Hello,

We are a planetary robotics research group, and we need a robotic arm for a lunar lander that keeps working through the lunar night. We build one a year for our own experiments, first on a test deck above a bin of soil simulant. Please design it complete: arm, mounting plate, motor control and a pair of colour cameras that watch the tool.

The arm must start and run at -173 °C without its joints being warmed, in fine abrasive dust. By day the deck reaches 50 °C. The lander gives 28 V and at most 120 W, heaters included.

From shoulder to scoop we need at least 1.8 m, and 40 N at the scoop at full stretch under lunar gravity. On Earth we need the same force for short pulls. The soil lies 1.1 m below the deck. The arm should swing through at least 200 degrees about the vertical, and may take three minutes over that. Each joint's angle must be known to 0.1 degree, and the arm must hold its pose when power is cut.

The scoop digs samples of 50 cm³, presses the soil with two flat faces, one about twice the other's area, and drags a ridge through it. We want the digging force measured in all directions.

Everything together may weigh 25 kg. It hangs from a flat deck by M8 bolts that come down from above, so nothing may stand proud of the mounting plate. We will drill the deck to your pattern. Please leave places on the arm where launch restraints could take hold later.

We aim at 300,000 euros an arm, bought parts and shop hours together. Our workshop is a small precision machine shop. It has no foundry, and we cannot pay for dies or moulds that serve one arm a year.

Regards,
The lander robotics group

---

**What 40 N at two metres asks of each joint**

I take links of 950 and 784 mm and a tool of about 260 mm, so the scoop is 1.99 m from the shoulder. There, 40 N gives 80 N m. The arm's own weight adds about 15 N m on the Moon by estimate, which makes 95. The elbow carries 40 x 1.04 = 42 N m plus about 4, and the wrist 10. A sideways pull turns the azimuth with 40 x 2.09 = 84 N m. On Earth the weight counts six times, and shoulder and elbow see about 169 and 68 N m.

**Four joints, and not a fifth**

Azimuth, shoulder, elbow and wrist place the scoop and set its pitch, which digging, pressing and dragging need. A fifth joint to roll the tool would add about 150 mm of housing and can in line. That is 6 N m more at the elbow, or 52 N m against the 49 its reducer carries continuously.

**Gears that run without grease**

Grease freezes at -173 °C, so every gear and bearing runs on dry molybdenum disulphide. The last reduction is a strain wave set with a metallic glass cup, bought to order. A planetary last stage is the alternative. With 0.1 mm of backlash at a 35 mm ring radius it would be loose by 0.16 degree, more than the 0.1 asked.

Ahead of it stand three planetary stages of 5 to 1. The shop cannot cast metallic glass, and a mould for one arm a year breaks the budget. So these gears are cut from 420 steel, hardened and coated.

One 32 mm motor of 0.02 N m serves all four joints. At an assumed 45% efficiency it gives 0.02 x 125 x 160 x 0.45 = 180 N m at azimuth and shoulder, and 112 N m at 100 to 1 in elbow and wrist. The reducers set the limits: 108 N m average and 176 peak, or 49 and 82. The motor cards hold the current to those peaks. At 4,800 rpm the joints turn at 1.4 and 2.3 degrees a second.

The wrist needs far less than it gets, but sharing the elbow's actuator saves a third design.

**Fits that survive the cold**

At -173 °C aluminium has shrunk 0.2% more than steel. An aluminium housing would close by 0.16 mm on a 78 mm bearing. Housings, shafts and gearhead shells are therefore titanium grade 2, milled or turned from billet, with the bearing seats ground. Azimuth and shoulder share one block, the turret.

Each output runs on a preloaded angular pair. The spacers between the bearings are ground to suit the measured rings, because stacked tolerances would spoil the clamping. Spring-loaded PTFE lips keep the dust out; rubber would turn brittle.

**Links**

The tubes are titanium, 50 mm across with a 1 mm wall, bonded and riveted into collars. The shoulder's peak torque stresses them with about 110 MPa through a row of rivet holes (176,000 / 1,610 mm³). They bend some 22 mm at the scoop under 40 N (40 x 1,990³ / (3 x 105,000 x 46,200)). Aluminium tubes of the same size would bend half as much again.

**Stops, brakes and angles**

A lug on each bearing retainer meets a sector on the part bolted to the joint's output. At peak torque the large stop takes 176 / 0.0328 = 5.4 kN on 36 mm², or 150 MPa. A spring-applied brake of 0.04 N m sits behind each motor; holding 176 N m takes only 0.009 there. A resolver on each output sees past all the gears.

**Cables past a turning joint**

Cables through the joint's centre would be shortest, but the motor fills it, and the gearhead's output shaft is only 10 mm thick at its bearings. Free loops would be stiff in the cold and catch on things. Instead each joint has a spool 130 mm across, with a flat polyimide cable wound like a clock spring and good for 400 degrees. A strut, or at the azimuth a post, ties the drum to the joint's fixed side. Along the links the bundles run inside the tubes. Every coil is plugged at both ends, so it can be changed without drawing new bundles through the arm.

**A tool that feels the soil**

A titanium ring with three 8 mm square legs carries twelve strain gauges between wrist and stem. If the scoop snags, the wrist's peak of 82 N m becomes 312 N. That puts about 250 MPa into the root of the 11 mm stem (312 x 177 / 222), close to grade 2's yield of 275 before any notch, so the stem is grade 5. The scoop is milled from titanium.

**Plate, boxes and heat**

The aluminium baseplate is a milled truss 25 mm thick with twelve blind M8 threads. Its own screws sit in counterbores, below the top face. One of the bracket's two dowels has a slot, since plate and titanium bracket differ by 0.22 mm over 110 mm in the cold.

Two controller boxes stay cold. Their cards use ceramic and solid tantalum capacitors, and every lot of chips is to be screened at -180 °C. Only the computer's box is warmed, by 35 W, and each camera on it by a 1 W film. The box hangs on insulating washers. Its anodised 0.1 m² sheds 9.5 W by day with the wall near 65 °C under a 50 °C deck.

**Assembly and service**

Gearmotors and output stages are built on the bench. Tubes are bonded into yokes and empty housings in a jig that keeps the axes parallel, and then the stages go into the housings from opposite ends. Bracket, arm and tool follow, and each spool is built in place. The bundles are drawn through 18 mm windows, which split bushes then close. The deck bolts go in last. Motor cans, spools and boxes open with screws.

**Check against the brief**

- Reach 1.8 m: met, 1.99 m.
- 40 N on the Moon: 95 of 108 N m at the shoulder and 46 of 49 at the elbow by estimate. The ratings are those of steel cups, so the glass cups and dry bearings are to be tested.
- 40 N on Earth: 169 of 176 N m peak at the shoulder, to be tested. The cup's screws hold some 150 N m by friction; beyond that the cup can shift on its dowels by up to 0.33 degree (0.1 / 17.25), which the resolver sees. Long tests need an offloader.
- Swing 200 degrees: met, 240 between stops. The last 12 at one end need the upper arm lowered, to pass under the boxes.
- Three minutes: met, 200 degrees in 139 s.
- Angle to 0.1 degree: resolver and converter give 0.04; to be tested. They do not see the tubes bend.
- Holding without power: met at the brakes, 0.04 N m against 0.009.
- Soil 1.1 m below the deck: met; the shoulder hangs 0.99 m above it.
- Scoop: met, about 70 cm³, with faces about 2 to 1 and a ridge 4 mm deep. The ridge enters the soil before the small face does. Whether your pressing tests can allow for that is open until you answer; if not, the ridge must move off that face.
- Force in all directions: to be tested. The sensor is much less sensitive along the stem than across it: 40 N strain its gauges by 9 millionths against 130. The smallest force it resolves there must be worked out, and if that is too coarse, the legs thinned and the sensor made of grade 5, as a snag already puts 260 MPa into the legs' corners.
- Cameras: two, 100 mm apart, but missed at the boxes' end of the swing. They are fixed, and with the arm stretched to the soil there, the scoop lies more than 90 degrees off their line of sight. Their bar must move to the turret or get a pan drive, and the lenses' field be chosen to suit.
- -173 °C, dust and the hot deck: to be tested. The cards' chips have no cold rating.
- 120 W: to be tested. Motors at their limits take 48 W and the heater 35, which leaves 37 for brakes, computer, cameras and cards.
- 25 kg: 21 to 23 kg by estimate, to be weighed.
- M8 from above: met.
- Nothing proud of the plate: met. In the middle of the plate's edge, the four harness ties would rise 2.75 mm above its top face and the uppermost bundle 0.45 mm, so the tie mounts sit 5 mm below the middle. That leaves 2.25 under the top face for play in the screw holes and the bundles' wrap.
- Restraints: places provided, two M5 threads at the elbow and a 6 mm eye at the wrist. Stowing is missed: the eye cannot yet be brought to the seat under the baseplate. The seat must move on the baseplate until a folded pose within the stops brings them together; that pose has to be worked out, and the model that follows doesn't have the move.
- 300,000 euros: not costed; quotes for the bought parts and a count of shop hours are needed before release. The same motor, planetary gears and spool drum in all joints, steel for those gears and work from billet serve it.

design.py (build123d, millimetres) builds the pieces and their assembly, and ends with product, the parts list, where each made piece names the folder of its shop programs. Part 1 of 4:

FILE: design.py
"""A four-joint lunar lander arm with its baseplate, motor controllers and camera box."""
import functools
import itertools
import math
from dataclasses import dataclass

from build123d import *


# ---- Skeleton, and the pose: angles in the arm's plane, from +x upward
SHOULDER_Z = 983.6  # above the scoop's sole
SHOULDER_OUT = 94  # from the azimuth axis
UPPER_ARM, FOREARM = 950, 784
UPPER_ARM_ANGLE, FOREARM_ANGLE, TOOL_ANGLE = -1.4, -113.2, -64
PLATE_Z = SHOULDER_Z + 86  # underside of the baseplate
POST_ANGLE = -125  # the harness post, round the azimuth axis


@dataclass(frozen=True)
class Size:
    """One of the two actuator sizes. z runs from the housing's motor face toward the output. The inside is"""
    name: str
    barrel: float
    length: float
    can: float
    ratio: int
    rated: int  # N m: the strain wave set's largest average torque
    peak: int  # and its repeated peak
    spline_d: float  # strain wave cup set: circular spline
    spline_w: float
    spline_pcd: float
    cup_d: float
    cup_depth: float
    boss_d: float
    boss_bore: float
    boss_pcd: float
    hub_d: float
    screw: int  # metric size at the circular spline
    spline_screw_l: int
    cup_screw: int  # eight of them clamp the cup, and four dowels take the torque that their friction leaves
    cup_screw_l: int
    web: float  # of the housing, under the circular spline
    bearing_d: float  # thin section angular pair
    bearing_od: float
    bearing_w: float
    ball: float
    land_d: float  # of the output shaft, under the seal

    spline_z = property(lambda s: SPIGOT + s.spline_w)
    cup_z = property(lambda s: s.spline_z + s.cup_depth)
    bearing_z = property(lambda s: s.cup_z + PRELOAD_T)
    bearing_end = property(lambda s: s.length - RETAINER_NOSE)
    shaft_bore = property(lambda s: s.boss_bore - 2)
    shaft_web = property(lambda s: s.cup_screw_l - CLAMP_T - BOSS_T - PRELOAD_T + 0.7)
    inner_spacer = property(lambda s: (s.land_d, s.bearing_d + 0.1))  # outside and bore
    outer_spacer = property(lambda s: (s.bearing_od - 0.1, s.bearing_od - 4.5))
    spacer_l = property(lambda s: s.bearing_end - s.bearing_z - 2 * s.bearing_w)
    face_z = property(lambda s: s.length + OUTPUT_GAP)
    retainer_pcd = property(lambda s: (s.barrel + s.bearing_od) / 2)
    can_pcd = property(lambda s: s.barrel - 7)
    retainer_dowels = property(lambda s: halfway(s.retainer_pcd, RETAINER_DOWELS))
    cup_dowels = property(lambda s: circle(s.boss_d - 5.5, CUP_DOWELS, 180 / CUP_SCREWS))


LARGE = Size("Large", barrel=90, length=74, can=64, ratio=160, rated=108, peak=176, spline_d=85, spline_w=10, spline_pcd=75, cup_d=63.5, cup_depth=21.8, boss_d=40, boss_bore=20, boss_pcd=30,
             hub_d=25, screw=4, spline_screw_l=22, cup_screw=6, cup_screw_l=20, web=11, bearing_d=60, bearing_od=78, bearing_w=10, ball=4.5, land_d=65)
SMALL = Size("Small", barrel=76, length=66, can=58, ratio=100, rated=49, peak=82, spline_d=70, spline_w=7.5, spline_pcd=62, cup_d=50.8, cup_depth=21.3, boss_d=32, boss_bore=16, boss_pcd=24,
             hub_d=21, screw=3, spline_screw_l=18, cup_screw=5, cup_screw_l=16, web=9, bearing_d=50, bearing_od=66, bearing_w=8, ball=4, land_d=54)

# ---- Fits and screws
FIT, CLOSE_FIT = 0.04, 0.02  # off a pilot's diameter; the close fit centres strain wave sets and resolvers
LEAD_IN, RING_EDGE = 0.5, 0.3
EDGE_BREAK = 0.3  # square edges that a glove or a cable meets are broken so much, by chamfer mill or tumbling; it isn't drawn
NIP = 0.2  # a flange stands off by this, so that its nose clamps
SHRINK = 0.002  # at -173 C aluminium has shrunk so much more than steel or titanium
PRESS, LIGHT_PRESS, SLIP = -0.02, -0.01, 0.02  # reamed holes for dowels; the light press is for thin walls and hardened steel
PITCH = {2: 0.4, 2.5: 0.45, 3: 0.5, 4: 0.7, 5: 0.8, 6: 1, 8: 1.25}
CLEAR = {2: 2.4, 2.5: 2.9, 3: 3.4, 4: 4.5, 5: 5.5, 6: 6.6}
HEAD = {2: 3.8, 2.5: 4.5, 3: 5.5, 4: 7, 5: 8.5, 6: 10}  # ISO 4762
SUNK_HEAD = {2.5: 5.6, 4: 8.96}  # ISO 10642

# ---- Actuator
SPIGOT = 3  # of the gearhead shell, in the circular spline's seat
SPLINE_SCREWS, CUP_SCREWS, RETAINER_SCREWS, CAN_SCREWS = 12, 8, 8, 6
CUP_DOWELS, CUP_DOWEL, CUP_DOWEL_L, CUP_DOWEL_SUNK = 4, 3, 16, 0.3  # pressed into the shaft, they pass plate, cup and clamp ring, and end below the screws' seat
CUP_DOWEL_PLAY, CUP_DOWEL_ZONE = 0.1, 0.025  # play in the bought cup, whose holes may stray by 0.08; position zone of the shaft's holes
STOP_H, STOP_LUG = 3.7, 30  # hard stops: a lug of so many degrees on the retainer meets a sector on the link
RETAINER_DOWELS, RETAINER_DOWEL, RETAINER_DOWEL_L = 4, 3, 8  # they carry the stop's torque into the housing
BOSS_T, CLAMP_T, CLAMP_RIM, PRELOAD_T = 4, 2.5, 2.5, 3.2
STAND_OUT, SPACER_STOCK = 0.03, 0.2  # the inner rings stand past the shaft's end; stock on each face of a spacer, as a bearing ring may be 0.15 narrow
RETAINER_NOSE, RETAINER_T, OUTPUT_GAP = 7, 3, 7
SEAL_H, SEAL_W, SEAL_LIP, SEAL_SQUEEZE, GLAND_T = 2.5, 3.5, 1.5, 0.2, 4.7
OUTPUT_D, OUTPUT_PCD, OUTPUT_SCREWS, OUTPUT_PILOT, OUTPUT_DOWEL = 54, 46, 12, 38, 3  # every joint's output face
SHELL_FLANGE, SHELL_D, SHELL_SEAT, SHELL_PILOT = 7, 43, 2.5, 1.5
SHELL_WAISTS = ((26, -14.5), (36, -33.5))  # diameter and end of each: room for the plugs behind the can's sockets
CAN_L, CAN_WALL, CAN_FLANGE = 85, 1.5, 2
CAN_BAND, BAND_END = 3, -39  # the wall that takes the sockets' screws
CAN_FLAT, SOCKET_Z = 0.5, -27
VENT_ANGLE, VENT_Z = -35, -78

# ---- Gearmotor: depths from the housing's motor face
MOTOR_RPM = 4800
MODULE, SUN_TEETH, PLANET_TEETH, PLANETS, STAGES = 0.4, 18, 27, 3, 3
BACKLASH, GEAR_W, GEAR_PLAY = 0.05, 5, 0.2
FILM_UM = 15  # MoS2 lacquer on gears, carriers and thrust washers: bores and backlash leave room for it
PLANET_BORE, PLANET_HUB, PLANET_RELIEF = 4.08, 6.5, 0.2  # a planet bears on its hubs, and its teeth's ends stand back
THRUST_D, THRUST_BORE, THRUST_T = 27.8, 8.6, 0.5
RING_TEETH = SUN_TEETH + 2 * PLANET_TEETH
ORBIT = MODULE * (SUN_TEETH + PLANET_TEETH) / 2
STAGE_RATIO = 1 + RING_TEETH / SUN_TEETH
CARRIER_D, CARRIER_T, PIN_D, PIN_L = 27, 3, 4, 8
STAGE_L = CARRIER_T + GEAR_W + GEAR_PLAY + THRUST_T
SUN_W = STAGE_L - CARRIER_T - GEAR_PLAY
SUN_BORE, SUN_FLAT, NOSE_D, NOSE_L, NOSE_HOLE = 4, 1.5, 3, 2, 2.2
ROOT_R, SINK_D, SINK_ANGLE = 0.5, 5.4, 118  # the inside corners of a hardened carrier, and the sun's countersink that clears its stub's root
RING_D, RING_AT, DOG_D, DOG_L, SET_SCREW_L = 33, 20.5, 2, 1.5, 6
RING_END = RING_AT + STAGES * STAGE_L - CARRIER_T
INPUT_BEARING, INPUT_AT = (10, 19, 5, 2.4), 4  # size 6800: bore, outside, width, ball
INPUT_D, INPUT_OD, INPUT_W, _ = INPUT_BEARING
HUB_BORE, HUB_END, HUB_STANDS, KEY_W, KEY_L, KEY_DEPTH, KEY_Z = 9, 10, 5, 3, 10, 1.8, 4  # key DIN 6885 A 3 x 3 x 10
SLEEVE_D, FLOAT, CROSS_W, CROSS_Z = 14, 0.3, 4, (-0.5, 1.4, 3.3)  # Oldham coupling: the cam floats on the hub's sleeve
WASHER_D, WASHER_T = 17, 1.5
MOTOR_PLATE_T, MOTOR_PLATE_PCD, MOTOR_PLATE_PILOT = 4, 38, 1
MOTOR_D, MOTOR_L, MOTOR_PCD, MOTOR_PILOT = 32, 23, 22, 12
MOTOR_AT = RING_END + MOTOR_PLATE_T
BRAKE_L, BRAKE_PCD, BRAKE_SEAT = 11, 26, 8.8

# ---- Links
TUBE_D, TUBE_WALL, BOND = 50, 1, 0.15
COLLAR_D, COLLAR_BORE, COLLAR_BLEND, SOCKET_L = 55, 46, 4, 30
LIP_H, LIP_L = 1, 1.2  # the bead at a collar's end
HOUSING_REACH, YOKE_REACH = 102, 92  # collar ends, from the joint's axis
RIVETS, RIVET_ROWS, RIVET_D = 12, (7, 19), 3.2
WINDOW_D, WINDOW_BORE, WINDOW_AT = 18, 13.5, 60  # where the bundles leave the housing's collar: a plug passes beside the first bundle, and a split bush then closes round both
YOKE_FLOOR, YOKE_BORE = 5, 71
NECK_W, NECK_BLEND = 50, 5.5  # between the turret's two barrels
FIN_SCREWS, FIN_SEAT, FIN_T, FIN_TIP, FIN_FOOT = ((50, 0), (64, 0)), 7, 6, (50, 50), 6
FIN_EYE, FIN_EYE_AT = 6, (46, 36)  # for the pin of a launch restraint
NUT_W, NUT_T = 14, 6  # the nut plates under the wrist's fin and the elbow's restraint seat, inside the collars
BRACKET_D, BRACKET_PCD, BRACKET_T, BRACKET_DOWEL = 122, 110, 6, 5
SLOT_PLAY, SLOT_DEPTH = 1, 9  # the second dowel's slot: in the cold the baseplate shrinks 0.22 more than the bracket

# ---- Cable spool: z from the back plate's outer face, the exit box toward +x
DRUM_D, DRUM_H, DRUM_WALL, BACK_T = 130, 28, 1.5, 2
DRUM_HUB_D, DRUM_HUB_H, CAP_D, CAP_T, CAP_H, CAP_PCD = 64, 34, 61, 1.5, 4.5, 56.5
RIBS, RIB_W, RIB_END, RIB_H = 8, 1.6, 58.5, 5
LUG_D, LUG_PCD, LUG_H = 5.6, 135, 8
BOX_W, BOX_END, BOX_PAD, BOX_PAD_H, BOX_CORNER = 34, 82, 46, 2, 4
OUTLET_X, OUTLET_L, OUTLET_W = 72.5, 10.5, 27
BOX_COVER_T, BOX_COVER_SCREWS = 2, [(OUTLET_X, side * 12.5) for side in (-1, 1)]
HATCH, TAIL_W, TAIL_DEPTH, TAIL_SLOT = (11, 17), 7, 0.6, (12, 25)  # under that cover the resolver's flat tail is plugged in; its groove, and the ends of its slot
TAIL_PLUG, TAIL_NOSE = (5, 12, 3), (3.5, 10, 3)
SPOOL_GAP, ROTOR_T, ROTOR_PCD, ROTOR_PILOT, ROTOR_BORE, ROTOR_END = 16, 3, 70, 64, 35, 21.5
SPOOL_BEARING = (40, 52, 7, 3)  # bore, outside, width, ball
SPOOL_BEARING_Z = BACK_T - SPOOL_BEARING[2]
# Along the axis the azimuth's drum strays from its rotor by 0.35 of tolerances, and in the cold by 0.26 more toward it. The bearing floats by this much away from the rotor,
#   and sleeve, resolver washer and bearing have 1.5 toward it
SPOOL_FLOAT = 0.8
TOOL_WAY, FELT_T, TOOL_LEAD_D = (23, 7), 5, 3.6  # the window in the wrist's rotor passes a spool plug
TERMINAL_W, TERMINAL_Z, TERMINAL_R = 22, 8, 7.5  # inner end of the coil
SPOOL_PLUG, SPOOL_NOSE = (6.5, 19.5, 6), (4.5, 16, 4)  # at both ends of the coil
ROTOR_DOWEL, ROTOR_DOWEL_R, ROTOR_DOWEL_ANGLE, ROTOR_DOWEL_IN = 2, 36, 51, 3.5
RESOLVER_D, RESOLVER_L, RESOLVER_BORE, RESOLVER_WASHER_T = 37, 10, 8, 2
RESOLVER_FLAT, RESOLVER_KEY, RESOLVER_KEY_L = 3.4, 3.5, 4  # they clock its rotor and its stator
RESOLVER_Z = DRUM_HUB_H - RESOLVER_L
STRUT_W, STRUT_T, STRUT_R, STRUT_PITCH = 30, 6, 63, 18
CHANNEL_L, CHANNEL_T, CHANNEL_SCREWS, BEND_R = 73, 1.5, (26, 67), 2
ADAPTER_L, ADAPTER_GAP, ADAPTER_ANGLE, LEDGE_D, LEDGE_T = 32, 19, -65, 58, 2
AZIMUTH_CAN_ANGLE = -120
POST_LAP, POST_TIES = 24, (121, 184, 199)

# ---- Tool: z of the sensor and the stem runs out along the tool's axis
TOOL_PLATE_T, TOOL_OFFSET = 9, 16
PAD_D, PAD_AT, PAD_T = 72, 64, 6
SENSOR_D, SENSOR_BORE, SENSOR_H, SENSOR_PCD, SENSOR_HUB, SENSOR_HUB_H = 70, 58, 14.5, 64, 30, 17.5
LEG_W, LEG_Z, BEAM_R, BEAM_T, BEAM_L, COVER_T = 8, (4.5, 12.5), 24, 2, 20, 1.5
GAUGE, GAUGE_R, DIGITISER_Z, DIGITISER_T = (3, 2.5, 0.3), 18.4, 0.6, 1.2
WAY_D, WAY_BORE = 6.5, 5.2  # grommets of leads that have no large plug at one end
TOOL_PLUG, TOOL_PLUG_R, TOOL_PLUG_ANGLE = (12, 11, 12), 32, 60
STEM_T, STEM_W, STEM_NECK, STEM_KINK, STEM_L, STEM_FLANGE, FOOT_T, STEM_DOWEL = 11, 14, 28.5, 5, 118, 4, 3, 4
STEM_SCREWS, FOOT_SCREWS = (13, 19), (11, 21)
TARGET_D, TARGET_T, TARGET_STRIP, BRANCH_NECK, BRANCH_T, BRANCH_R = 46, 2, 10, 1, 3, 6
TARGET_SCREWS, BRANCH_SCREWS, BRANCH_AT, BRANCH_L, BRANCH_BENDS = (36, 90), (4, 10), 25, 22, (112, -36)
SCOOP_L, SCOOP_W, SCOOP_H, SCOOP_BACK_H, SCOOP_SLOPE, SCOOP_DRAFT = 75, 55, 32, 39, 6, 6
SCOOP_WALL, SCOOP_ROOF, SCOOP_RAKE, GROUSER, FOOT_AT = 2, 3, 8, 4, 20

# ---- Baseplate and boxes: the row runs along its own x, at ROW_ANGLE
PLATE_T, PLATE_BACK, PLATE_FAR, PLATE_RIB = 25, 75, 70, 6
PLATE_NEAR = STRUT_R - STRUT_T / 2
ROW_ANGLE, ROW_OUT, ROW_END, ROW_W = -84, 294, 846, 176
CASE_L, CASE_W, CASE_H, CASE_STEP, CASE_STEP_H, CASE_WALL, CASE_FLOOR = 120, 156, 112, 4, 40, 2.5, 6
CASE_AT, CASE_SCREWS, LID_T, PORT_Z, PORT_PITCH = (536, 658, 780), (108, 144), 2, 55, 32
CARD, CARD_SCREWS, CARD_T, STANDOFF, STUD, PLUG_Y = (84, 120), (74, 110), 1.6, 25, 6, 48
STANDOFF_AF, HEAT_STANDOFF_AF, LONG_HEADER, SHORT_HEADER = 5.5, 8, 21, 9  # the stouter standoffs carry the computer's heat; ways of a board's two Micro-D headers
CAMERA_BASE, CAMERA, CAMERA_SCREWS, CAMERA_TILT, CAMERA_BAR, CAMERA_BAR_T = 100, 30, 22, 45, (134, 24, 34), 2
GUARD_D, GUARD_L, GUARD_X, GUARD_Y = 4.5, 50, (-26, -10), 71.5  # pins beside the cameras
WARM_GAP, HEATER = 4, (60, 100, 0.5)  # the avionics box hangs on insulating washers
# Its 0.1 m2 are anodised to an emissivity of 0.8. By day 9.5 W keep the wall at 37 C in surroundings of 20 C, and at 69 C under a deck of 57 C; the computer is 12 K warmer.
#   At -173 C the 35 W heater alone holds -13 C
ANODISE_UM = 25
DECK_THREAD, DECK_DEPTH, DECK_EDGE = 8, 16, 12
LOCK_AT, LOCK_SCREWS, LOCK_W, LOCK_T, LOCK_FOOT, LOCK_D, LOCK_H = (365, -82.5), 94, 11, 4, 12, 28, 40
CLIPS, ROW_CLIPS = (110, 230), (350, 430)  # tie mounts along the baseplate's first leg, and along the row
CLIP_Z = PLATE_T / 2 - 5  # so low on the plate's edge that ties and bundles stay under its top face
HARNESS_D = 8.5

UP, DOWN = (Align.CENTER, Align.CENTER, Align.MIN), (Align.CENTER, Align.CENTER, Align.MAX)


def polar(r, angle):
    return r * math.cos(math.radians(angle)), r * math.sin(math.radians(angle))


def cold_seat(d):
    """An aluminium bore that closes on a steel ring of this size only in the lunar night."""
    return round(d * (1 + SHRINK), 2)


def circle(pcd, count, start=0):
    return [polar(pcd / 2, start + 360 * k / count) for k in range(count)]


def halfway(pcd, count):
    return circle(pcd, count, 180 / count)


def corners(size):
    return [(i * size[0] / 2, j * size[1] / 2) for i in (-1, 1) for j in (-1, 1)]


def outline(points, plane=Plane.XY):
    with BuildSketch(plane) as sketch:
        with BuildLine():
            Polyline(*points, close=True)
        make_face()
    return sketch.sketch


def section(*steps):
    """Half section of a round piece from (diameter, z); a third number chamfers that corner."""
    spots, points = [Vector(step[0] / 2, step[1]) for step in steps], []
    for k, step in enumerate(steps):
        here, beside = spots[k], (spots[k - 1], spots[(k + 1) % len(spots)])
        points += [here + (other - here).normalized() * step[2] for other in beside] if len(step) > 2 else [here]
    return outline(points, Plane.XZ)


def face_at(z, way=1):
    """A face at z that looks along way; x and y stay the piece's for a pattern that is symmetric about x."""
    return Plane((0, 0, z), x_dir=(1, 0, 0), z_dir=(0, 0, way))


def within(frame, plane):
    """A plane that is given in a frame."""
    return Plane(frame * plane.location)


def bore(face, points, d, depth):
    with Locations(*[face.location * Pos(x, y) for x, y in points]):
        Cylinder(d / 2, depth, align=DOWN, mode=Mode.SUBTRACT)


def tap(face, points, d, depth, through=False):
    """Tapped holes: the thread at its major diameter, and the drill's run-on under a blind one."""
    bore(face, points, d, depth)
    if not through:
        bore(face, points, d - PITCH[d], depth + 2 * PITCH[d])


def dowel_hole(face, points, d, fit, depth):
    """A blind reamed hole, with the drill's run-on."""
    bore(face, points, d + fit, depth)
    bore(face, points, d - 0.2, depth + 1)


def countersink(face, points, d, depth):
    with Locations(*[face.location * Pos(x, y) for x, y in points]):
        Cone(0, SUNK_HEAD[d] / 2 + 0.1, SUNK_HEAD[d] / 2 + 0.1, align=DOWN, mode=Mode.SUBTRACT)
    bore(face, points, CLEAR[d], depth)


def radial(angle, r, z):
    """A face on a round piece's side; its x is the piece's z."""
    return Plane((*polar(r, angle), z), x_dir=(0, 0, 1), z_dir=(*polar(1, angle), 0))


def sector(inside, outside, start, stop):
    with BuildSketch() as sketch:
        with BuildLine():
            for r in (inside, outside):
                CenterArc((0, 0), r, start, stop - start)
            for angle in (start, stop):
                Line(polar(inside, angle), polar(outside, angle))
        make_face()
    return sketch.sketch


def make_ring(od, d, length, edge=RING_EDGE):
    with BuildPart() as ring:
        revolve(section((d, 0, edge), (od, 0, edge), (od, length, edge), (d, length, edge)), Axis.Z)
    return ring.part


# ======== Housings and links

def housing_room(s):
    """The bores of a joint housing: circular spline seat, room for the cup, bearing seat."""
    web_end, web_bore, relief = s.spline_z + s.web, s.cup_d + 4.2, s.bearing_od - 3
    return section((0, 0), (s.spline_d + 2 * LEAD_IN, 0), (s.spline_d, LEAD_IN), (s.spline_d, s.spline_z), (web_bore, s.spline_z), (web_bore, web_end), (relief, web_end),
                   (relief, s.bearing_z), (s.bearing_od, s.bearing_z), (s.bearing_od, s.length - LEAD_IN), (s.bearing_od + 2 * LEAD_IN, s.length), (0, s.length))


@functools.cache
def housing_cuts(s, *clocks):
    """clocks: the angles at which a retainer may sit, a whole number of its screws apart."""
    with BuildPart() as cuts:
        revolve(housing_room(s), Axis.Z)
        thread = s.spline_screw_l - SHELL_SEAT - s.spline_z + 1
        for face, points, d, depth in ((face_at(s.spline_z, -1), circle(s.spline_pcd, SPLINE_SCREWS), s.screw, thread),
                                       (face_at(s.length), circle(s.retainer_pcd, RETAINER_SCREWS, clocks[0] + 180 / RETAINER_SCREWS), 2.5, 6)):
            with Locations(*[face.location * Pos(x, y) for x, y in points]):
                Cylinder(d / 2, depth, align=DOWN)
                Cylinder((d - PITCH[d]) / 2, depth + 2 * PITCH[d], align=DOWN)
        depth = RETAINER_DOWEL_L - RETAINER_T + 0.5
        with Locations(*[Rot(0, 0, clock) * Pos(x, y, s.length) for clock in clocks for x, y in s.retainer_dowels]):
            Cylinder((RETAINER_DOWEL + LIGHT_PRESS) / 2, depth, align=DOWN)
            Cylinder((RETAINER_DOWEL - 0.2) / 2, depth + 1, align=DOWN)
    return cuts.part


def rivet_faces(reach):
    """Two staggered rows round a collar that ends at x = reach."""
    return [Plane((reach - RIVET_ROWS[k % 2], *polar(COLLAR_D / 2, 360 * (k + 0.5) / RIVETS)), x_dir=(1, 0, 0), z_dir=(0, *polar(1, 360 * (k + 0.5) / RIVETS))) for k in range(RIVETS)]


@functools.cache
def tee(reach, floor):
    """A barrel with a blended collar for the tube, which points along +x."""
    middle = SMALL.length / 2
    with BuildPart() as part:
        Cylinder(SMALL.barrel / 2, SMALL.length, align=UP, rotation=(0, 0, 180))
        with BuildSketch(Plane.YZ):
            with Locations((0, middle)):
                Circle(COLLAR_D / 2)
        extrude(amount=reach)
        fillet([e for e in part.edges() if e.geom_type not in (GeomType.LINE, GeomType.CIRCLE)], COLLAR_BLEND)
        socket, cove = TUBE_D + 2 * BOND, math.sqrt(COLLAR_BLEND ** 2 - (COLLAR_BLEND - LIP_H) ** 2)
        with BuildSketch(face_at(middle)):
            with BuildLine():
                lip = Polyline((reach - LIP_L - cove, COLLAR_D / 2), (reach - LIP_L - cove, TUBE_D / 2), (reach, TUBE_D / 2), (reach, COLLAR_D / 2 + LIP_H), (reach - LIP_L, COLLAR_D / 2 + LIP_H))
                RadiusArc(lip @ 1, lip @ 0, COLLAR_BLEND)
            make_face()
        revolve(axis=Axis((0, 0, middle), (1, 0, 0)))
        with Locations(Plane.YZ.shift_origin((0, 0, middle))):
            add(revolve(section((0, floor), (COLLAR_BORE, floor), (COLLAR_BORE, reach - SOCKET_L), (socket, reach - SOCKET_L), (socket, reach - LEAD_IN), (socket + 2 * LEAD_IN, reach), (0, reach)),
                        Axis.Z, mode=Mode.PRIVATE), mode=Mode.SUBTRACT)
        for face in rivet_faces(reach):
            bore(within(Pos(0, 0, middle), face), [(0, 0)], RIVET_D + 0.1, 4)
    return part.part


WINDOWS = [Plane((WINDOW_AT, side * COLLAR_D / 2, SMALL.length / 2), z_dir=(0, side, 0)) for side in (-1, 1)]


def make_bush(hole, d, length):
    """Lines a cable's hole; z = 0 is the hole's mouth."""
    with BuildPart() as bush:
        with Locations((0, 0, -length)):
            add(make_ring(hole - 0.1, d, length + 0.5, 0.2))
    return bush.part


def make_half_bush():
    """Two are laid round the bundles once these are through, and pushed into the collar's window."""
    with BuildPart() as half:
        add(make_bush(WINDOW_D, WINDOW_BORE, 6.5))
        split(bisect_by=Plane.YZ.offset(0.05))
    return half.part


FIN_L = FIN_SCREWS[1][0] - FIN_SCREWS[0][0] + 2 * FIN_FOOT


def make_joint_housing():
    """Elbow and wrist: the tube ends in the housing's collar. The flat on the collar carries the wrist's fin, and at the elbow is the seat of a launch restraint."""
    with BuildPart() as housing:
        add(tee(HOUSING_REACH, SMALL.barrel / 2 + 3))
        add(housing_cuts(SMALL, 0, ELBOW_STRUT_ANGLE), mode=Mode.SUBTRACT)
        for face in WINDOWS:
            bore(face, [(0, 0)], WINDOW_D, 10)
        with BuildSketch(face_at(FIN_SEAT, -1)):
            with Locations((sum(x for x, _ in FIN_SCREWS) / 2, 0)):
                Rectangle(FIN_L + 1, COLLAR_D)
        extrude(amount=FIN_SEAT, mode=Mode.SUBTRACT)
        bore(face_at(FIN_SEAT, -1), FIN_SCREWS, CLEAR[5], 4)
    return housing.part


ROTOR_DOWELS = [polar(ROTOR_DOWEL_R, ROTOR_DOWEL_ANGLE)]


def stop_sector(j):
    """Fills what the retainer's lug doesn't sweep, between the shaft's end and the retainer's screws.
    At peak torque the large stops take 5.4 kN on 36 mm2, which is 150 MPa, and the small ones as much"""
    lug, (low, high) = (j.out.inverse() * j.strut * Pos(-1, 0, 0)).position, sorted(end_ * (1 if j is AZIMUTH else -1) for end_ in RANGES[j.name])
    at, outside = math.degrees(math.atan2(lug.Y, lug.X)), min(SMALL.barrel, j.size.retainer_pcd - HEAD[2.5] - 1) / 2
    return sector(OUTPUT_D / 2 + 0.5, outside, at + high + STOP_LUG / 2, at + low - STOP_LUG / 2 + 360)


def output_face(floor, j):
    """What every link has where it meets an output shaft, on z = 0: hard stop, pilot, screw holes and dowel hole."""
    extrude(stop_sector(j), STOP_H, dir=(0, 0, -1))
    revolve(section((0, 0), (0, -3), (OUTPUT_PILOT - FIT, -3, LEAD_IN), (OUTPUT_PILOT - FIT, 0)), Axis.Z)
    bore(face_at(floor), [(0, 0)], OUTPUT_PILOT - 6, floor + 3)
    bore(face_at(floor), halfway(OUTPUT_PCD, OUTPUT_SCREWS), CLEAR[4], floor)
    bore(face_at(floor), [(OUTPUT_PCD / 2, 0)], OUTPUT_DOWEL + SLIP, floor)


def make_yoke(j):
    """Shoulder and elbow: the link starts on the output shaft, and the bundles pass from the spool into the tube."""
    with BuildPart() as yoke:
        add(tee(YOKE_REACH, 20))
        with BuildSketch(face_at(YOKE_FLOOR)) as room:
            Circle(YOKE_BORE / 2)
            with Locations(*halfway(ROTOR_PCD + 4, 4)):
                Circle(ROTOR_PCD / 2 + 2 - ROTOR_PILOT / 2, mode=Mode.SUBTRACT)
            fillet(room.vertices().filter_by(lambda v: abs(math.hypot(v.X, v.Y) - YOKE_BORE / 2) < 0.01 and abs(v.Y) > 1), 8.5)
        extrude(amount=SMALL.length, mode=Mode.SUBTRACT)
        output_face(YOKE_FLOOR, j)
        tap(face_at(SMALL.length), halfway(ROTOR_PCD, 4), 3, 6)
        dowel_hole(face_at(SMALL.length), ROTOR_DOWELS, ROTOR_DOWEL, PRESS, ROTOR_DOWEL_IN + 0.5)
    return yoke.part


def tube_length(link):
    return link - YOKE_REACH - HOUSING_REACH + 2 * SOCKET_L


def tube_rivet_faces(link):
    ends = (Location(), Pos(tube_length(link), 0, 0) * Rot(0, 0, 180) * Rot(180 * (link == FOREARM), 0, 0))
    return [within(end, face) for end in ends for face in rivet_faces(SOCKET_L)]


def make_tube(link):
    """Along x, from the yoke's stop to the housing's."""
    with BuildPart() as tube:
        with BuildSketch(Plane.YZ):
            Circle(TUBE_D / 2)
            Circle(TUBE_D / 2 - TUBE_WALL, mode=Mode.SUBTRACT)
        extrude(amount=tube_length(link))
        for face in tube_rivet_faces(link):
            bore(face, [(0, 0)], RIVET_D + 0.1, 5)
    return tube.part


SHOULDER_STRUT_ANGLE, ELBOW_STRUT_ANGLE = 60, 45
AZIMUTH_SEAT = Plane((0, 0, -LARGE.length / 2))
SHOULDER_SEAT = Plane((SHOULDER_OUT, -LARGE.length / 2, 0), x_dir=(1, 0, 0), z_dir=(0, 1, 0))


def half_neck():
    """From a barrel's side to the middle of the turret, blended into the barrel."""
    r = LARGE.barrel / 2
    centre = Vector(math.sqrt((r + NECK_BLEND) ** 2 - (NECK_W / 2 + NECK_BLEND) ** 2), NECK_W / 2 + NECK_BLEND)
    touch = centre * (r / (r + NECK_BLEND))
    with BuildSketch() as sketch:
        with BuildLine():
            Line((touch.X, 0), touch)
            RadiusArc(touch, (centre.X, NECK_W / 2), -NECK_BLEND)
            Polyline((centre.X, NECK_W / 2), (SHOULDER_OUT / 2, NECK_W / 2), (SHOULDER_OUT / 2, 0))
            mirror(about=Plane.XZ)
        make_face()
    return sketch.sketch


def make_turret():
    """The azimuth and shoulder housings in one piece; the origin is on the azimuth axis at the shoulder's height."""
    with BuildPart() as turret:
        for seat, toward in ((AZIMUTH_SEAT, 0), (SHOULDER_SEAT, 180)):
            with Locations(seat):
                Cylinder(LARGE.barrel / 2, LARGE.length, align=UP, rotation=(0, 0, toward + 180))
            extrude(seat.location * Pos(0, 0, (LARGE.length - NECK_W) / 2) * Rot(0, 0, toward) * half_neck(), NECK_W, dir=seat.z_dir)
        for seat, clock in ((AZIMUTH_SEAT, 0), (SHOULDER_SEAT, -SHOULDER_STRUT_ANGLE)):
            with Locations(seat):
                add(housing_cuts(LARGE, clock), mode=Mode.SUBTRACT)
    return turret.part


BRACKET_H = PLATE_Z - SHOULDER_Z - LARGE.face_z + LARGE.length / 2
BRACKET_DOWELS = circle(BRACKET_PCD, 2, 60)


def make_azimuth_bracket():
    """From the azimuth's output shaft up to the baseplate; its flat makes room for the post."""
    with BuildPart() as bracket:
        revolve(section((0, 0), (SMALL.barrel, 0), (SMALL.barrel, BRACKET_H - BRACKET_T), (BRACKET_D, BRACKET_H - BRACKET_T, LEAD_IN), (BRACKET_D, BRACKET_H, LEAD_IN),
                        (YOKE_BORE, BRACKET_H, LEAD_IN), (YOKE_BORE, YOKE_FLOOR), (0, YOKE_FLOOR)), Axis.Z)
        output_face(YOKE_FLOOR, AZIMUTH)
        tap(face_at(BRACKET_H), halfway(BRACKET_PCD, 6), 6, BRACKET_T, through=True)
        bore(face_at(BRACKET_H), BRACKET_DOWELS, BRACKET_DOWEL + PRESS, BRACKET_T)
        split(bisect_by=Plane.YZ.offset(PLATE_NEAR - 0.5), keep=Keep.BOTTOM)
    return bracket.part


def make_fin():
    """The tang by which a launch restraint of the lander takes the wrist, with a pin through its eye: 700 N there bend it with 140 MPa, and shear each screw with 130."""
    near, far = FIN_SCREWS[0][0] - FIN_FOOT, FIN_SCREWS[1][0] + FIN_FOOT
    with BuildPart() as fin:
        with BuildSketch() as plate:
            add(outline([(near, -9), (far, -9), (far, 14), (FIN_TIP[0] + 3, 30), (FIN_TIP[0] + 3, FIN_TIP[1] + 8), (30, 29), (near, 13)]))
            fillet(plate.vertices(), 2)
        extrude(amount=FIN_T)
        bore(face_at(FIN_T), FIN_SCREWS, CLEAR[5], FIN_T)
        bore(face_at(FIN_T), [FIN_EYE_AT], FIN_EYE + SLIP, FIN_T)
    return fin.part


def make_nut_plate():
    """Its back lies in the collar's bore, along z = 0"""
    with BuildPart() as plate:
        with BuildSketch(Plane.YZ.offset(FIN_SCREWS[0][0] - FIN_FOOT)):
            Rectangle(NUT_W, NUT_T, align=(Align.CENTER, Align.MIN))
            Circle(COLLAR_BORE / 2, align=(Align.CENTER, Align.MIN), mode=Mode.INTERSECT)
        extrude(amount=FIN_L)
        tap(face_at(NUT_T), FIN_SCREWS, 5, NUT_T, through=True)
    return plate.part


# ======== Output stage

def make_output_shaft(s):
    """Its seat is shorter than the bearing stack. Past the seal the large shaft is necked, to make room for the stop."""
    start, web_end, neck = s.bearing_z + STAND_OUT, s.bearing_z + s.shaft_web, s.length + RETAINER_T - 0.2
    step = [(s.land_d, neck, LEAD_IN), (OUTPUT_D, neck)] if s.land_d > OUTPUT_D else []
    with BuildPart() as shaft:
        revolve(section((s.shaft_bore, start, LEAD_IN), (s.bearing_d, start, LEAD_IN), (s.bearing_d, s.bearing_end), (s.land_d, s.bearing_end), *step, (OUTPUT_D, s.face_z, LEAD_IN),
                        (OUTPUT_PILOT, s.face_z, LEAD_IN), (OUTPUT_PILOT, web_end), (s.shaft_bore, web_end)), Axis.Z)
        tap(face_at(start, -1), circle(s.boss_pcd, CUP_SCREWS), s.cup_screw, s.shaft_web, through=True)
        bore(face_at(web_end), s.cup_dowels, CUP_DOWEL + PRESS, s.shaft_web)
        tap(face_at(s.face_z), halfway(OUTPUT_PCD, OUTPUT_SCREWS), 4, 8.5)
        dowel_hole(face_at(s.face_z), [(OUTPUT_PCD / 2, 0)], OUTPUT_DOWEL, PRESS, 6)
    return shaft.part


def make_preload_plate(s):
    """Centres the cup on the shaft, and shuts the hollow shaft against dust. Its rim meets the inner rings first; drawn down on the shaft, it clamps them with 4 kN."""
    in_cup, in_shaft = s.boss_bore - CLOSE_FIT, s.shaft_bore - CLOSE_FIT
    with BuildPart() as plate:
        revolve(section((0, -3), (in_cup, -3, LEAD_IN), (in_cup, 0), (s.land_d, 0, 0.3), (s.land_d, PRELOAD_T, 0.3), (in_shaft, PRELOAD_T), (in_shaft, PRELOAD_T + 3, LEAD_IN), (0, PRELOAD_T + 3)), Axis.Z)
        bore(face_at(PRELOAD_T), circle(s.boss_pcd, CUP_SCREWS), CLEAR[s.cup_screw], PRELOAD_T)
        bore(face_at(PRELOAD_T), s.cup_dowels, CUP_DOWEL + SLIP, PRELOAD_T)
    return plate.part


def make_cup_clamp(s):
    """Spreads the screws' force over the cup's boss. The dowels place it."""
    with BuildPart() as clamp:
        add(make_ring(s.boss_d + 2 * CLAMP_RIM, s.boss_bore - 2 * CLAMP_RIM, CLAMP_T))
        bore(face_at(CLAMP_T), circle(s.boss_pcd, CUP_SCREWS), CLEAR[s.cup_screw], CLAMP_T)
        bore(face_at(CLAMP_T), s.cup_dowels, CUP_DOWEL + SLIP, CLAMP_T)
    return clamp.part


def make_inner_spacer(s):
    """Turned long, and ground to suit the measured shaft and rings, until the inner rings stand out past the shaft's end, within 0.01."""
    return make_ring(*s.inner_spacer, s.spacer_l)


def make_outer_spacer(s):
    """Ground together with the inner spacer to one length, so that the pair closes on the preload that it is matched to."""
    return make_ring(*s.outer_spacer, s.spacer_l)


def make_gland_ring(s):
    """Lies on the outer ring and shuts the seal's gland, as PTFE shrinks out of any press fit in the cold."""
    return make_ring(s.bearing_od - 3.2, s.land_d + SEAL_H, GLAND_T)


STRUT_SCREWS = [(STRUT_R, side * STRUT_PITCH / 2) for side in (-1, 1)]


def make_retainer(s, tab=True):
    """Clamps the outer rings and holds the dust seal; z = 0 is the housing's end. The tab carries the spool's strut, and the lug opposite is the hard stop.
    Without any friction, a large joint's peak torque puts 1050 N on each dowel, 125 MPa in its hole; their play is under 1 minute of arc."""
    seat, nose, step = s.land_d + 2 * SEAL_H, s.bearing_od - 3, GLAND_T + 0.1 - RETAINER_NOSE
    with BuildPart() as retainer:
        with BuildSketch(face_at(NIP)) as flange:
            Circle(s.barrel / 2)
            if tab:
                Rectangle(STRUT_R + 4, STRUT_W, align=(Align.MIN, Align.CENTER))
                fillet(flange.vertices().filter_by(lambda v: abs(v.Y) > 1), 4)
        extrude(amount=RETAINER_T - NIP)
        revolve(section((0, NIP), (0, -RETAINER_NOSE), (s.bearing_od - FIT, -RETAINER_NOSE, 0.3), (s.bearing_od - FIT, NIP)), Axis.Z)
        revolve(section((0, -RETAINER_NOSE), (nose, -RETAINER_NOSE), (nose, step), (seat + 2 * LEAD_IN, step), (seat, step + LEAD_IN), (seat, RETAINER_T - SEAL_LIP), (s.land_d + 1, RETAINER_T - SEAL_LIP),
                        (s.land_d + 1, RETAINER_T), (0, RETAINER_T)), Axis.Z, mode=Mode.SUBTRACT)
        for inside, foot in ((s.land_d, RETAINER_T), (OUTPUT_D, OUTPUT_GAP - STOP_H)):  # the lug reaches in over a necked shaft
            extrude(Pos(0, 0, foot) * sector(inside / 2 + 0.5, s.barrel / 2, 180 - STOP_LUG / 2, 180 + STOP_LUG / 2), RETAINER_T + STOP_H - foot, dir=(0, 0, 1))
        bore(face_at(RETAINER_T), s.retainer_dowels, RETAINER_DOWEL + SLIP, RETAINER_T)
        bore(face_at(RETAINER_T), halfway(s.retainer_pcd, RETAINER_SCREWS), 2.7, RETAINER_T)
        if tab:
            bore(face_at(RETAINER_T), STRUT_SCREWS, CLEAR[3], RETAINER_T)
    return retainer.part


def make_seal(s):
    """A U-cup that opens toward the dust, with its lips as they spring: shaft and gland squeeze them by 14%."""
    d, od, spread = s.land_d, s.land_d + 2 * SEAL_H, 2 * SEAL_SQUEEZE
    with BuildPart() as seal:
        revolve(section((d + 0.4, 0), (od - 0.4, 0), (od + spread, SEAL_W), (od + spread - 1.4, SEAL_W), (od - 1.6, 1.2), (d + 1.6, 1.2), (d - spread + 1.4, SEAL_W), (d - spread, SEAL_W)), Axis.Z)
    return seal.part


def make_bearing_ring(d, od, width, ball, outer):
    pitch = (d + od) / 2
    inside, outside = (pitch + 0.6 * ball, od) if outer else (d, pitch - 0.6 * ball)
    with BuildPart() as ring:
        add(make_ring(outside, inside, width))
        with Locations((0, 0, width / 2)):
            Torus(pitch / 2, 0.52 * ball, mode=Mode.SUBTRACT)
    return ring.part


def make_bearing_balls(d, od, width, ball, count=24):
    pitch = (d + od) / 2
    with BuildPart() as balls:
        low, high = width / 2 - 0.2 * ball, width / 2 + 0.6 * ball
        revolve(section((pitch - 0.35 * ball, low), (pitch + 0.35 * ball, low), (pitch + 0.35 * ball, high), (pitch - 0.35 * ball, high)), Axis.Z)  # cage
        with Locations(*[(x, y, width / 2) for x, y in halfway(pitch, count)]):
            Sphere(ball / 2)
    return balls.part


def make_circular_spline(s):
    with BuildPart() as spline:
        add(make_ring(s.spline_d, s.cup_d + 0.1, s.spline_w, LEAD_IN))
        bore(face_at(s.spline_w), circle(s.spline_pcd, SPLINE_SCREWS), s.screw + 0.5, s.spline_w)
    return spline.part


def make_flexspline(s):
    """A metallic glass cup: its base corner has a radius of 15% of the diameter, for life. It is cast to order, with holes two sizes over a steel cup's.
    The screws hold 150 N m on the large cup and 85 on the small one by friction; only beyond that does it move on to its dowels."""
    wall, corner, body, base = 0.5, 0.15 * s.cup_d, s.cup_d - 1.2, s.cup_z - 0.8
    with BuildPart() as cup:
        for d, end, radius, mode in ((body, base, corner, Mode.ADD), (body - 2 * wall, base - wall, corner - wall, Mode.SUBTRACT)):
            with BuildSketch(Plane.XZ) as half:
                add(outline([(0, SPIGOT), (d / 2, SPIGOT), (d / 2, end), (0, end)]))
                fillet(half.vertices().sort_by_distance((d, end, 0))[0], radius)
            revolve(axis=Axis.Z, mode=mode)
        revolve(section((body - wall, SPIGOT), (s.cup_d - 0.1, SPIGOT), (s.cup_d - 0.1, s.spline_z), (body - wall, s.spline_z + 1)), Axis.Z)  # toothed band
        with Locations((0, 0, s.cup_z)):
            Cylinder(s.boss_d / 2, BOSS_T, align=DOWN)
        bore(face_at(s.cup_z), [(0, 0)], s.boss_bore, BOSS_T)
        bore(face_at(s.cup_z), circle(s.boss_pcd, CUP_SCREWS), CLEAR[s.cup_screw], BOSS_T)
        bore(face_at(s.cup_z), s.cup_dowels, CUP_DOWEL + CUP_DOWEL_PLAY, BOSS_T)
    return cup.part


def cross_bar(s, low, high, angle, width=CROSS_W):
    """The two dogs, or the two slots, of one side of the Oldham coupling."""
    with BuildSketch(face_at(low)) as sketch:
        Rectangle(s.hub_d + 2, width, rotation=angle)
        Circle(s.hub_d / 2, mode=Mode.INTERSECT)
        Circle(SLEEVE_D / 2 + FLOAT, mode=Mode.SUBTRACT)
    return extrude(sketch.sketch, high - low, mode=Mode.PRIVATE)


def make_coupling_hub(s):
    """Both sizes are bored for the same shaft and key."""
    flange, (low, middle, _) = SPIGOT - HUB_STANDS, CROSS_Z
    with BuildPart() as hub:
        revolve(section((HUB_BORE, -INPUT_AT), (12.5, -INPUT_AT), (12.5, flange), (s.hub_d, flange), (s.hub_d, low), (SLEEVE_D, low), (SLEEVE_D, s.spline_z), (HUB_BORE, s.spline_z)), Axis.Z)
        add(cross_bar(s, low, middle - 0.2, 0))
        with Locations((HUB_BORE / 2 - 0.3, 0, 0)):
            Box(3.4, KEY_W, 40, mode=Mode.SUBTRACT)
    return hub.part


def make_coupling_disc(s):
    low, middle, high = CROSS_Z
    with BuildPart() as disc:
        with BuildSketch(face_at(low)):
            Circle(s.hub_d / 2)
            Circle(SLEEVE_D / 2 + FLOAT, mode=Mode.SUBTRACT)
        extrude(amount=high - low)
        add([cross_bar(s, low, middle - 0.1, 0, CROSS_W + CLOSE_FIT), cross_bar(s, middle + 0.1, high, 90, CROSS_W + CLOSE_FIT)], mode=Mode.SUBTRACT)
    return disc.part


def make_wave_generator(s):
    """The cam with its bearing: the Oldham coupling lets it centre itself in the cup."""
    rim, track, ball, hole, (_, middle, back), end = s.cup_d - 2.4, 0.82 * s.cup_d, 0.07 * s.cup_d, SLEEVE_D + 2 * FLOAT, CROSS_Z, s.spline_z - 0.1
    race = s.spline_z - s.spline_w / 2
    with BuildPart() as plug:
        revolve(section((hole, back), (track - 0.8 * ball, back), (track - 0.8 * ball, race), (track + 0.8 * ball, race), (track + 0.8 * ball, back), (rim, back), (rim, end, LEAD_IN), (hole, end)), Axis.Z)
        with Locations(*[(x, y, race - 0.4) for x, y in halfway(track, 23)]):
            Sphere(ball / 2)
        add(cross_bar(s, middle + 0.2, back, 90))
    return plug.part


# ======== Gearmotor

def flank(teeth, r, thickness):
    """Half the angle that an involute tooth of 20 degrees, so thick at its pitch circle, takes at radius r."""
    involute = lambda a: math.tan(a) - a
    pitch, pressure = MODULE * teeth / 2, math.radians(20)
    return math.degrees(thickness / (2 * pitch) + involute(pressure) - involute(math.acos(min(1, pitch * math.cos(pressure) / r))))


def gear_outline(teeth):
    """Sun or planet, with a tooth on +x."""
    pitch = MODULE * teeth / 2
    root, base, tip, thickness = pitch - 1.25 * MODULE, pitch * math.cos(math.radians(20)), pitch + MODULE, math.pi * MODULE / 2 - BACKLASH
    with BuildSketch() as gear:
        with BuildLine():
            for k in range(teeth):
                spot = lambda r, side, tooth=k: polar(r, 360 * tooth / teeth + side * flank(teeth, r, thickness))
                for side in (-1, 1):
                    Line(spot(root, side), spot(base, side))
                    ThreePointArc(spot(base, side), spot(pitch + MODULE / 4, side), spot(tip, side))
                Line(spot(tip, -1), spot(tip, 1))
                Line(spot(root, 1), spot(root, -1, k + 1))
        make_face()
    return gear.sketch


def ring_teeth():
    """The ring gear's bore, with a gap on +x. The tips are short, to clear the planets' roots."""
    pitch = MODULE * RING_TEETH / 2
    radii, gap = (pitch - 0.8 * MODULE, pitch, pitch + 1.25 * MODULE), math.pi * MODULE / 2 + BACKLASH
    return [polar(r, 360 * k / RING_TEETH + side * flank(RING_TEETH, r, gap)) for k in range(RING_TEETH) for side in (-1, 1) for r in radii[::-side]]


def d_shape(d, flat):
    with BuildSketch() as sketch:
        Circle(d / 2)
        split(bisect_by=Plane.YZ.offset(flat), keep=Keep.BOTTOM)
    return sketch.sketch

def planet_blank(hole):
    tip, slope = MODULE * (PLANET_TEETH + 2), PLANET_HUB + 2 * PLANET_RELIEF
    return section((hole, 0), (PLANET_HUB, 0), (slope, PLANET_RELIEF), (tip, PLANET_RELIEF), (tip, GEAR_W - PLANET_RELIEF), (slope, GEAR_W - PLANET_RELIEF), (PLANET_HUB, GEAR_W), (hole, GEAR_W))


def make_planet():
    # Teeth, bores and thrust faces carry a dry film of bonded MoS2
    with BuildPart() as planet:
        revolve(planet_blank(PLANET_BORE), Axis.Z)
        extrude(gear_outline(PLANET_TEETH), GEAR_W, dir=(0, 0, 1), mode=Mode.INTERSECT)
    return planet.part


def make_thrust_washer():
    """Behind each set of planets: it covers the next carrier's pins, or the motor's screws. The ring gear's tips centre it."""
    with BuildPart() as washer:
        with BuildSketch():
            Circle(THRUST_D / 2)
            Circle(THRUST_BORE / 2, mode=Mode.SUBTRACT)
        extrude(amount=THRUST_T)
    return washer.part


def make_sun():
    with BuildPart() as sun:
        extrude(gear_outline(SUN_TEETH), SUN_W, dir=(0, 0, 1))
        extrude(d_shape(SUN_BORE, SUN_FLAT), SUN_W, mode=Mode.SUBTRACT)
        revolve(section((0, 0), (SINK_D, 0), (0, SINK_D / 2 / math.tan(math.radians(SINK_ANGLE / 2)))), Axis.Z, mode=Mode.SUBTRACT)
    return sun.part


RING_L, DOG_AT = RING_END - RING_AT - 0.1, 2 * STAGE_L - CARRIER_T / 2  # the set screws' dogs key the ring between two sets of planets
RING_SCREWS = [radial(angle, SHELL_D / 2, -RING_AT - DOG_AT) for angle in (0, 180)]
DOG_HOLES = [radial(angle, RING_D / 2, RING_L - DOG_AT) for angle in (0, 180)]


def make_ring_gear():
    with BuildPart() as ring:
        revolve(section((0, 0), (RING_D - FIT, 0, 0.3), (RING_D - FIT, RING_L, LEAD_IN), (0, RING_L)), Axis.Z)
        extrude(outline(ring_teeth()), RING_L, dir=(0, 0, 1), mode=Mode.SUBTRACT)
        for face in DOG_HOLES:
            bore(face, [(0, 0)], DOG_D + 0.05, 3)
    return ring.part


def sun_stub(z):
    """The D-shaped seat of a sun from z, and the nose that steadies it in the next carrier."""
    extrude(Pos(0, 0, z) * d_shape(SUN_BORE - 0.06, SUN_FLAT - 0.03), SUN_W)
    end = z + SUN_W + GEAR_PLAY + NOSE_L
    revolve(section((0, z + SUN_W), (NOSE_D - 0.12, z + SUN_W), (NOSE_D - 0.12, end, 0.3), (0, end)), Axis.Z)


def carrier_holes(fit):
    """The pins are h3, with 2.5 of metal to the rim. In a hardened carrier they are 0.006 to 0.012 tight in ground holes, which stresses that rim with 350 MPa at most; the soft one is reamed."""
    bore(face_at(CARRIER_T), circle(2 * ORBIT, PLANETS), PIN_D + fit, CARRIER_T)
    bore(face_at(0, -1), [(0, 0)], NOSE_D + 0.05, NOSE_HOLE)


def make_carrier():
    """The planets run under z = 0; the next sun sits on top."""
    with BuildPart() as carrier:
        revolve(section((0, 0), (CARRIER_D, 0, 0.2), (CARRIER_D, CARRIER_T, 0.2), (0, CARRIER_T)), Axis.Z)
        sun_stub(CARRIER_T)
        fillet(carrier.faces().filter_by(Plane.XY).sort_by(Axis.Z)[1].inner_wires()[0].edges(), ROOT_R)
        carrier_holes(LIGHT_PRESS)
        fillet(carrier.faces().filter_by(Plane.XY).sort_by(Axis.Z)[1].edges(), ROOT_R)
    return carrier.part


def make_output_carrier():
    shoulder, step, end = RING_AT - INPUT_AT - 2 * INPUT_W, RING_AT - INPUT_AT - 0.2, RING_AT + HUB_END
    with BuildPart() as carrier:
        revolve(section((0, 0), (CARRIER_D, 0, 0.2), (CARRIER_D, CARRIER_T, 0.2), (12.5, CARRIER_T), (12.5, shoulder), (INPUT_D, shoulder), (INPUT_D, step, 0.3),
                        (HUB_BORE - CLOSE_FIT, step), (HUB_BORE - CLOSE_FIT, end, 0.3), (0, end)), Axis.Z)
        carrier_holes(PRESS)
        with BuildSketch(radial(0, HUB_BORE / 2 - KEY_DEPTH, RING_AT + KEY_Z)):
            SlotOverall(KEY_L, KEY_W)
        extrude(amount=KEY_W, mode=Mode.SUBTRACT)
        tap(face_at(end), [(0, 0)], 3, 9)
    return carrier.part


def make_key():
    with BuildPart() as key:
        with BuildSketch():
            SlotOverall(KEY_L, KEY_W)
        extrude(amount=KEY_W)
    return key.part


def make_hub_washer():
    with BuildPart() as washer:
        revolve(section((CLEAR[3], 0), (WASHER_D, 0, 0.2), (WASHER_D, WASHER_T, 0.2), (CLEAR[3], WASHER_T)), Axis.Z)
    return washer.part


def make_circlip():
    """A spiral retaining ring for the groove of DIN 472 19 x 1. It has no lugs, and leaves 16.2 clear for the carrier."""
    with BuildPart() as clip:
        with BuildSketch():
            Circle(10)
            Circle(8.1, mode=Mode.SUBTRACT)
        extrude(amount=1)
        Box(4, 12, 0.5, align=(Align.CENTER, Align.MAX, Align.MIN), mode=Mode.SUBTRACT)  # between the ends of its two turns
    return clip.part


CIRCLIP_AT = INPUT_AT + 2 * INPUT_W


def shell_section(s, stock=0, waists=SHELL_WAISTS):
    """stock: on the diameters of spigot and bearing seat, which are ground."""
    spigot, pilot, recess, lip = s.spline_d - CLOSE_FIT + stock, s.can - 2 * CAN_BAND - 0.2, round(s.cup_d + 1.2), 1.2 - INPUT_AT
    seat, rear, neck = INPUT_OD - stock, -RING_END - MOTOR_PLATE_PILOT, -SHELL_FLANGE - SHELL_PILOT
    starts = [neck, *(end_ for _, end_ in waists)]
    steps = [(d, z) for (d, end_), start in zip(waists, starts) for z in (start, end_)]
    return section((recess, SPIGOT), (spigot, SPIGOT, LEAD_IN + stock / 2), (spigot, -NIP), (s.barrel, -NIP, 0.3), (s.barrel, -SHELL_FLANGE, 0.3), (pilot, -SHELL_FLANGE), (pilot, neck, LEAD_IN),
                   *steps, (SHELL_D, starts[-1]), (SHELL_D, rear, 0.3), (RING_D, rear, 0.3), (RING_D, -RING_AT), (CARRIER_D + 2, -RING_AT), (CARRIER_D + 2, -CIRCLIP_AT - 2.6),
                   (seat, -CIRCLIP_AT - 2.6, 0.3 + stock / 2), (seat, -CIRCLIP_AT - 1.1), (20, -CIRCLIP_AT - 1.1), (20, -CIRCLIP_AT), (seat, -CIRCLIP_AT), (seat, -INPUT_AT),
                   (16.5, -INPUT_AT), (16.5, lip), (recess, lip))


def make_gearhead_shell(s):
    """Clamps the circular spline, and holds the last carrier's bearings and the ring gear. It is of the housing's metal, so its fit stays in the cold."""
    rear = -RING_END - MOTOR_PLATE_PILOT
    with BuildPart() as shell:
        revolve(shell_section(s), Axis.Z)
        back = face_at(-SHELL_FLANGE, -1)
        bore(back, circle(s.spline_pcd, SPLINE_SCREWS), HEAD[s.screw] + 0.5, SHELL_FLANGE - SHELL_SEAT)
        bore(back, circle(s.spline_pcd, SPLINE_SCREWS), CLEAR[s.screw], SHELL_FLANGE + SPIGOT)
        tap(back, circle(s.can_pcd, CAN_SCREWS, -15), 2.5, 4.7)
        tap(face_at(rear, -1), halfway(MOTOR_PLATE_PCD, 4), 2.5, 6)
        for face in RING_SCREWS:
            tap(face, [(0, 0)], 3, 6, through=True)
    return shell.part


def make_motor_plate():
    """z = 0 faces the gears, on a pilot that sits in the shell; the motor's pilot sits in the bore."""
    pilot = RING_D - FIT
    with BuildPart() as plate:
        revolve(section((MOTOR_PILOT, -MOTOR_PLATE_T, 0.3), (SHELL_D, -MOTOR_PLATE_T, 0.3), (SHELL_D, -MOTOR_PLATE_PILOT, 0.3), (pilot, -MOTOR_PLATE_PILOT), (pilot, 0, 0.3), (MOTOR_PILOT, 0, 0.3)), Axis.Z)
        bore(face_at(0), halfway(MOTOR_PLATE_PCD, 4), 2.7, MOTOR_PLATE_T)
        countersink(face_at(0), halfway(MOTOR_PCD, 3), 2.5, MOTOR_PLATE_T)
    return plate.part


def make_motor_case():
    """z = 0 is the mounting face; the motor lies below it."""
    with BuildPart() as case:
        revolve(section((SUN_BORE, 1.5), (MOTOR_PILOT - FIT, 1.5, 0.3), (MOTOR_PILOT - FIT, 0), (MOTOR_D, 0, 0.3), (MOTOR_D, -MOTOR_L, 0.3), (SUN_BORE, -MOTOR_L), (SUN_BORE, 4.5 - MOTOR_L),
                        (MOTOR_D - 2, 4.5 - MOTOR_L), (MOTOR_D - 2, -5.5), (SUN_BORE, -5.5)), Axis.Z)
        bore(face_at(0), halfway(MOTOR_PCD, 3), 2.5, 5)
        bore(face_at(-MOTOR_L, -1), circle(BRAKE_PCD, 2), 2, 4)
    return case.part


def make_motor_winding():
    with BuildPart() as winding:
        revolve(section((15, -6), (MOTOR_D - 2, -6), (MOTOR_D - 2, 5 - MOTOR_L), (15, 5 - MOTOR_L)), Axis.Z)
    return winding.part


def make_motor_rotor():
    shaft = SUN_BORE - 0.06
    with BuildPart() as rotor:
        revolve(section((0, MOTOR_PLATE_T), (shaft, MOTOR_PLATE_T), (shaft, -5.6), (14.2, -5.6), (14.2, 4.6 - MOTOR_L), (shaft, 4.6 - MOTOR_L), (shaft, -MOTOR_L), (0, -MOTOR_L)), Axis.Z)
        extrude(Pos(0, 0, -MOTOR_L) * d_shape(shaft, SUN_FLAT - 0.03), -6)
        sun_stub(MOTOR_PLATE_T)
    return rotor.part


def make_brake():
    """z = 0 lies on the motor's back."""
    with BuildPart() as brake:
        revolve(section((7, 0), (MOTOR_D, 0, 0.3), (MOTOR_D, -BRAKE_L, 0.3), (7, -BRAKE_L), (7, -3.6), (21, -3.6), (21, -1.9), (7, -1.9)), Axis.Z)
        bore(face_at(0), circle(BRAKE_PCD, 2), CLEAR[2], BRAKE_L)
        bore(face_at(-BRAKE_L, -1), circle(BRAKE_PCD, 2), 4.2, BRAKE_L - BRAKE_SEAT)
    return brake.part


def make_brake_disc():
    with BuildPart() as disc:
        revolve(section((0, -0.5), (6.5, -0.5), (6.5, -2), (20, -2), (20, -3.5), (6.5, -3.5), (6.5, -5.5), (0, -5.5)), Axis.Z)
        extrude(d_shape(SUN_BORE, SUN_FLAT), -6, mode=Mode.SUBTRACT)
    return disc.part


def micro_d(ways):
    """Body length and screw pitch of a two-row Micro-D connector, MIL-DTL-83513: the pitch is 0.715 inch with 15 ways, and 1.265 with 37."""
    return round(25.4 * (0.175 + 0.025 * ways), 2), round(25.4 * (0.34 + 0.025 * ways), 2)


def socket_cutout(face, ways, wall):
    body, pitch = micro_d(ways)
    with BuildSketch(face) as window:
        RectangleRounded(body + 0.4, 7.2, 2.1)
    extrude(window.sketch, -wall, mode=Mode.SUBTRACT)
    tap(face, circle(pitch, 2), 2, wall, through=True)


def socket_faces(s):
    """Power and signal sockets, on flats of the can."""
    return [radial(angle, s.can / 2 - CAN_FLAT, SOCKET_Z) for angle in (-45, 45)]


VENT = radial(VENT_ANGLE, LARGE.can / 2, VENT_Z)


def make_can(s):
    """The large can has a vent, which on the azimuth takes the dog of the can clamp."""
    band, inside, flange = s.can - 2 * CAN_BAND, s.can - 2 * CAN_WALL, -SHELL_FLANGE - CAN_FLANGE
    with BuildPart() as can:
        revolve(section((0, -CAN_L), (s.can, -CAN_L), (s.can, flange), (s.barrel, flange, 0.3), (s.barrel, -SHELL_FLANGE, 0.3), (band, -SHELL_FLANGE, 0.3), (band, BAND_END),
                        (inside, BAND_END), (inside, CAN_WALL - CAN_L), (0, CAN_WALL - CAN_L)), Axis.Z)
        fillet(can.edges().group_by(Axis.Z)[0], 2)
        bore(face_at(-SHELL_FLANGE), circle(s.can_pcd, CAN_SCREWS, 15), CLEAR[2.5], CAN_FLANGE)
        for face in socket_faces(s):
            with Locations(face):
                Box(26, s.can, 2, align=UP, mode=Mode.SUBTRACT)
            socket_cutout(face, 15, CAN_BAND)
        if s is LARGE:
            bore(VENT, [(0, 0)], DOG_D + 0.05, CAN_WALL + 0.5)
    return can.part


SOCKET_T, SOCKET_BACK, PLUG_H, LEAD_PLUG_W, LEAD_PLUG_H = 2.4, 4.5, 13, 6, 3


def make_socket(ways, screwed=True):
    """On a wall it is screwed; as a board's header it stands on its back, and is soldered."""
    body, pitch = micro_d(ways)
    with BuildPart() as socket:
        for length, width, radius, height in ((pitch + 5.4, 7.8, 1, SOCKET_T), (body, 6.8, 2, -SOCKET_BACK), (body - 2, 4.6, 1.5, SOCKET_T + 4)):
            with BuildSketch():
                RectangleRounded(length, width, radius)
            extrude(amount=height)
        if screwed:
            bore(face_at(SOCKET_T), circle(pitch, 2), CLEAR[2], SOCKET_T)
    return socket.part


def plug_size(ways):
    return micro_d(ways)[0], 7.8 if ways < 20 else 10


def make_plug(ways):
    body, width = plug_size(ways)
    with BuildPart() as plug:
        with BuildSketch(face_at(SOCKET_T)):
            RectangleRounded(body, width, 1)
        extrude(amount=PLUG_H - SOCKET_T)
        with BuildSketch(face_at(SOCKET_T)):
            RectangleRounded(body - 2, 4.6, 1.5)
        extrude(amount=4, mode=Mode.SUBTRACT)
    return plug.part


def lead_plug_length(ways):
    return round(micro_d(ways)[0] - 2)


def make_lead_plug(ways):
    """On a socket's back. A motor's passes the can's window, and is put on outside; a box's is put on inside, before the second board"""
    with BuildPart() as plug:
        with BuildSketch(face_at(-SOCKET_BACK)):
            RectangleRounded(lead_plug_length(ways), LEAD_PLUG_W, 1.5)
        extrude(amount=-LEAD_PLUG_H)
    return plug.part


# ======== Cable spool

def lugs(z, height):
    with BuildSketch(face_at(z)) as sketch:
        with PolarLocations(LUG_PCD / 2 - 1, RIBS, 180 / RIBS):
            SlotCenterToCenter(2, LUG_D)
    extrude(sketch.sketch, height)


def spool_outline():
    with BuildSketch() as sketch:
        Circle(DRUM_D / 2)
        Rectangle(BOX_END, BOX_W, align=(Align.MIN, Align.CENTER))
        chamfer(sketch.vertices().group_by(Axis.X)[-1], BOX_CORNER)
        fillet(sketch.vertices().filter_by(lambda v: 0 < v.X < DRUM_D / 2), 3.1)
    return sketch.sketch
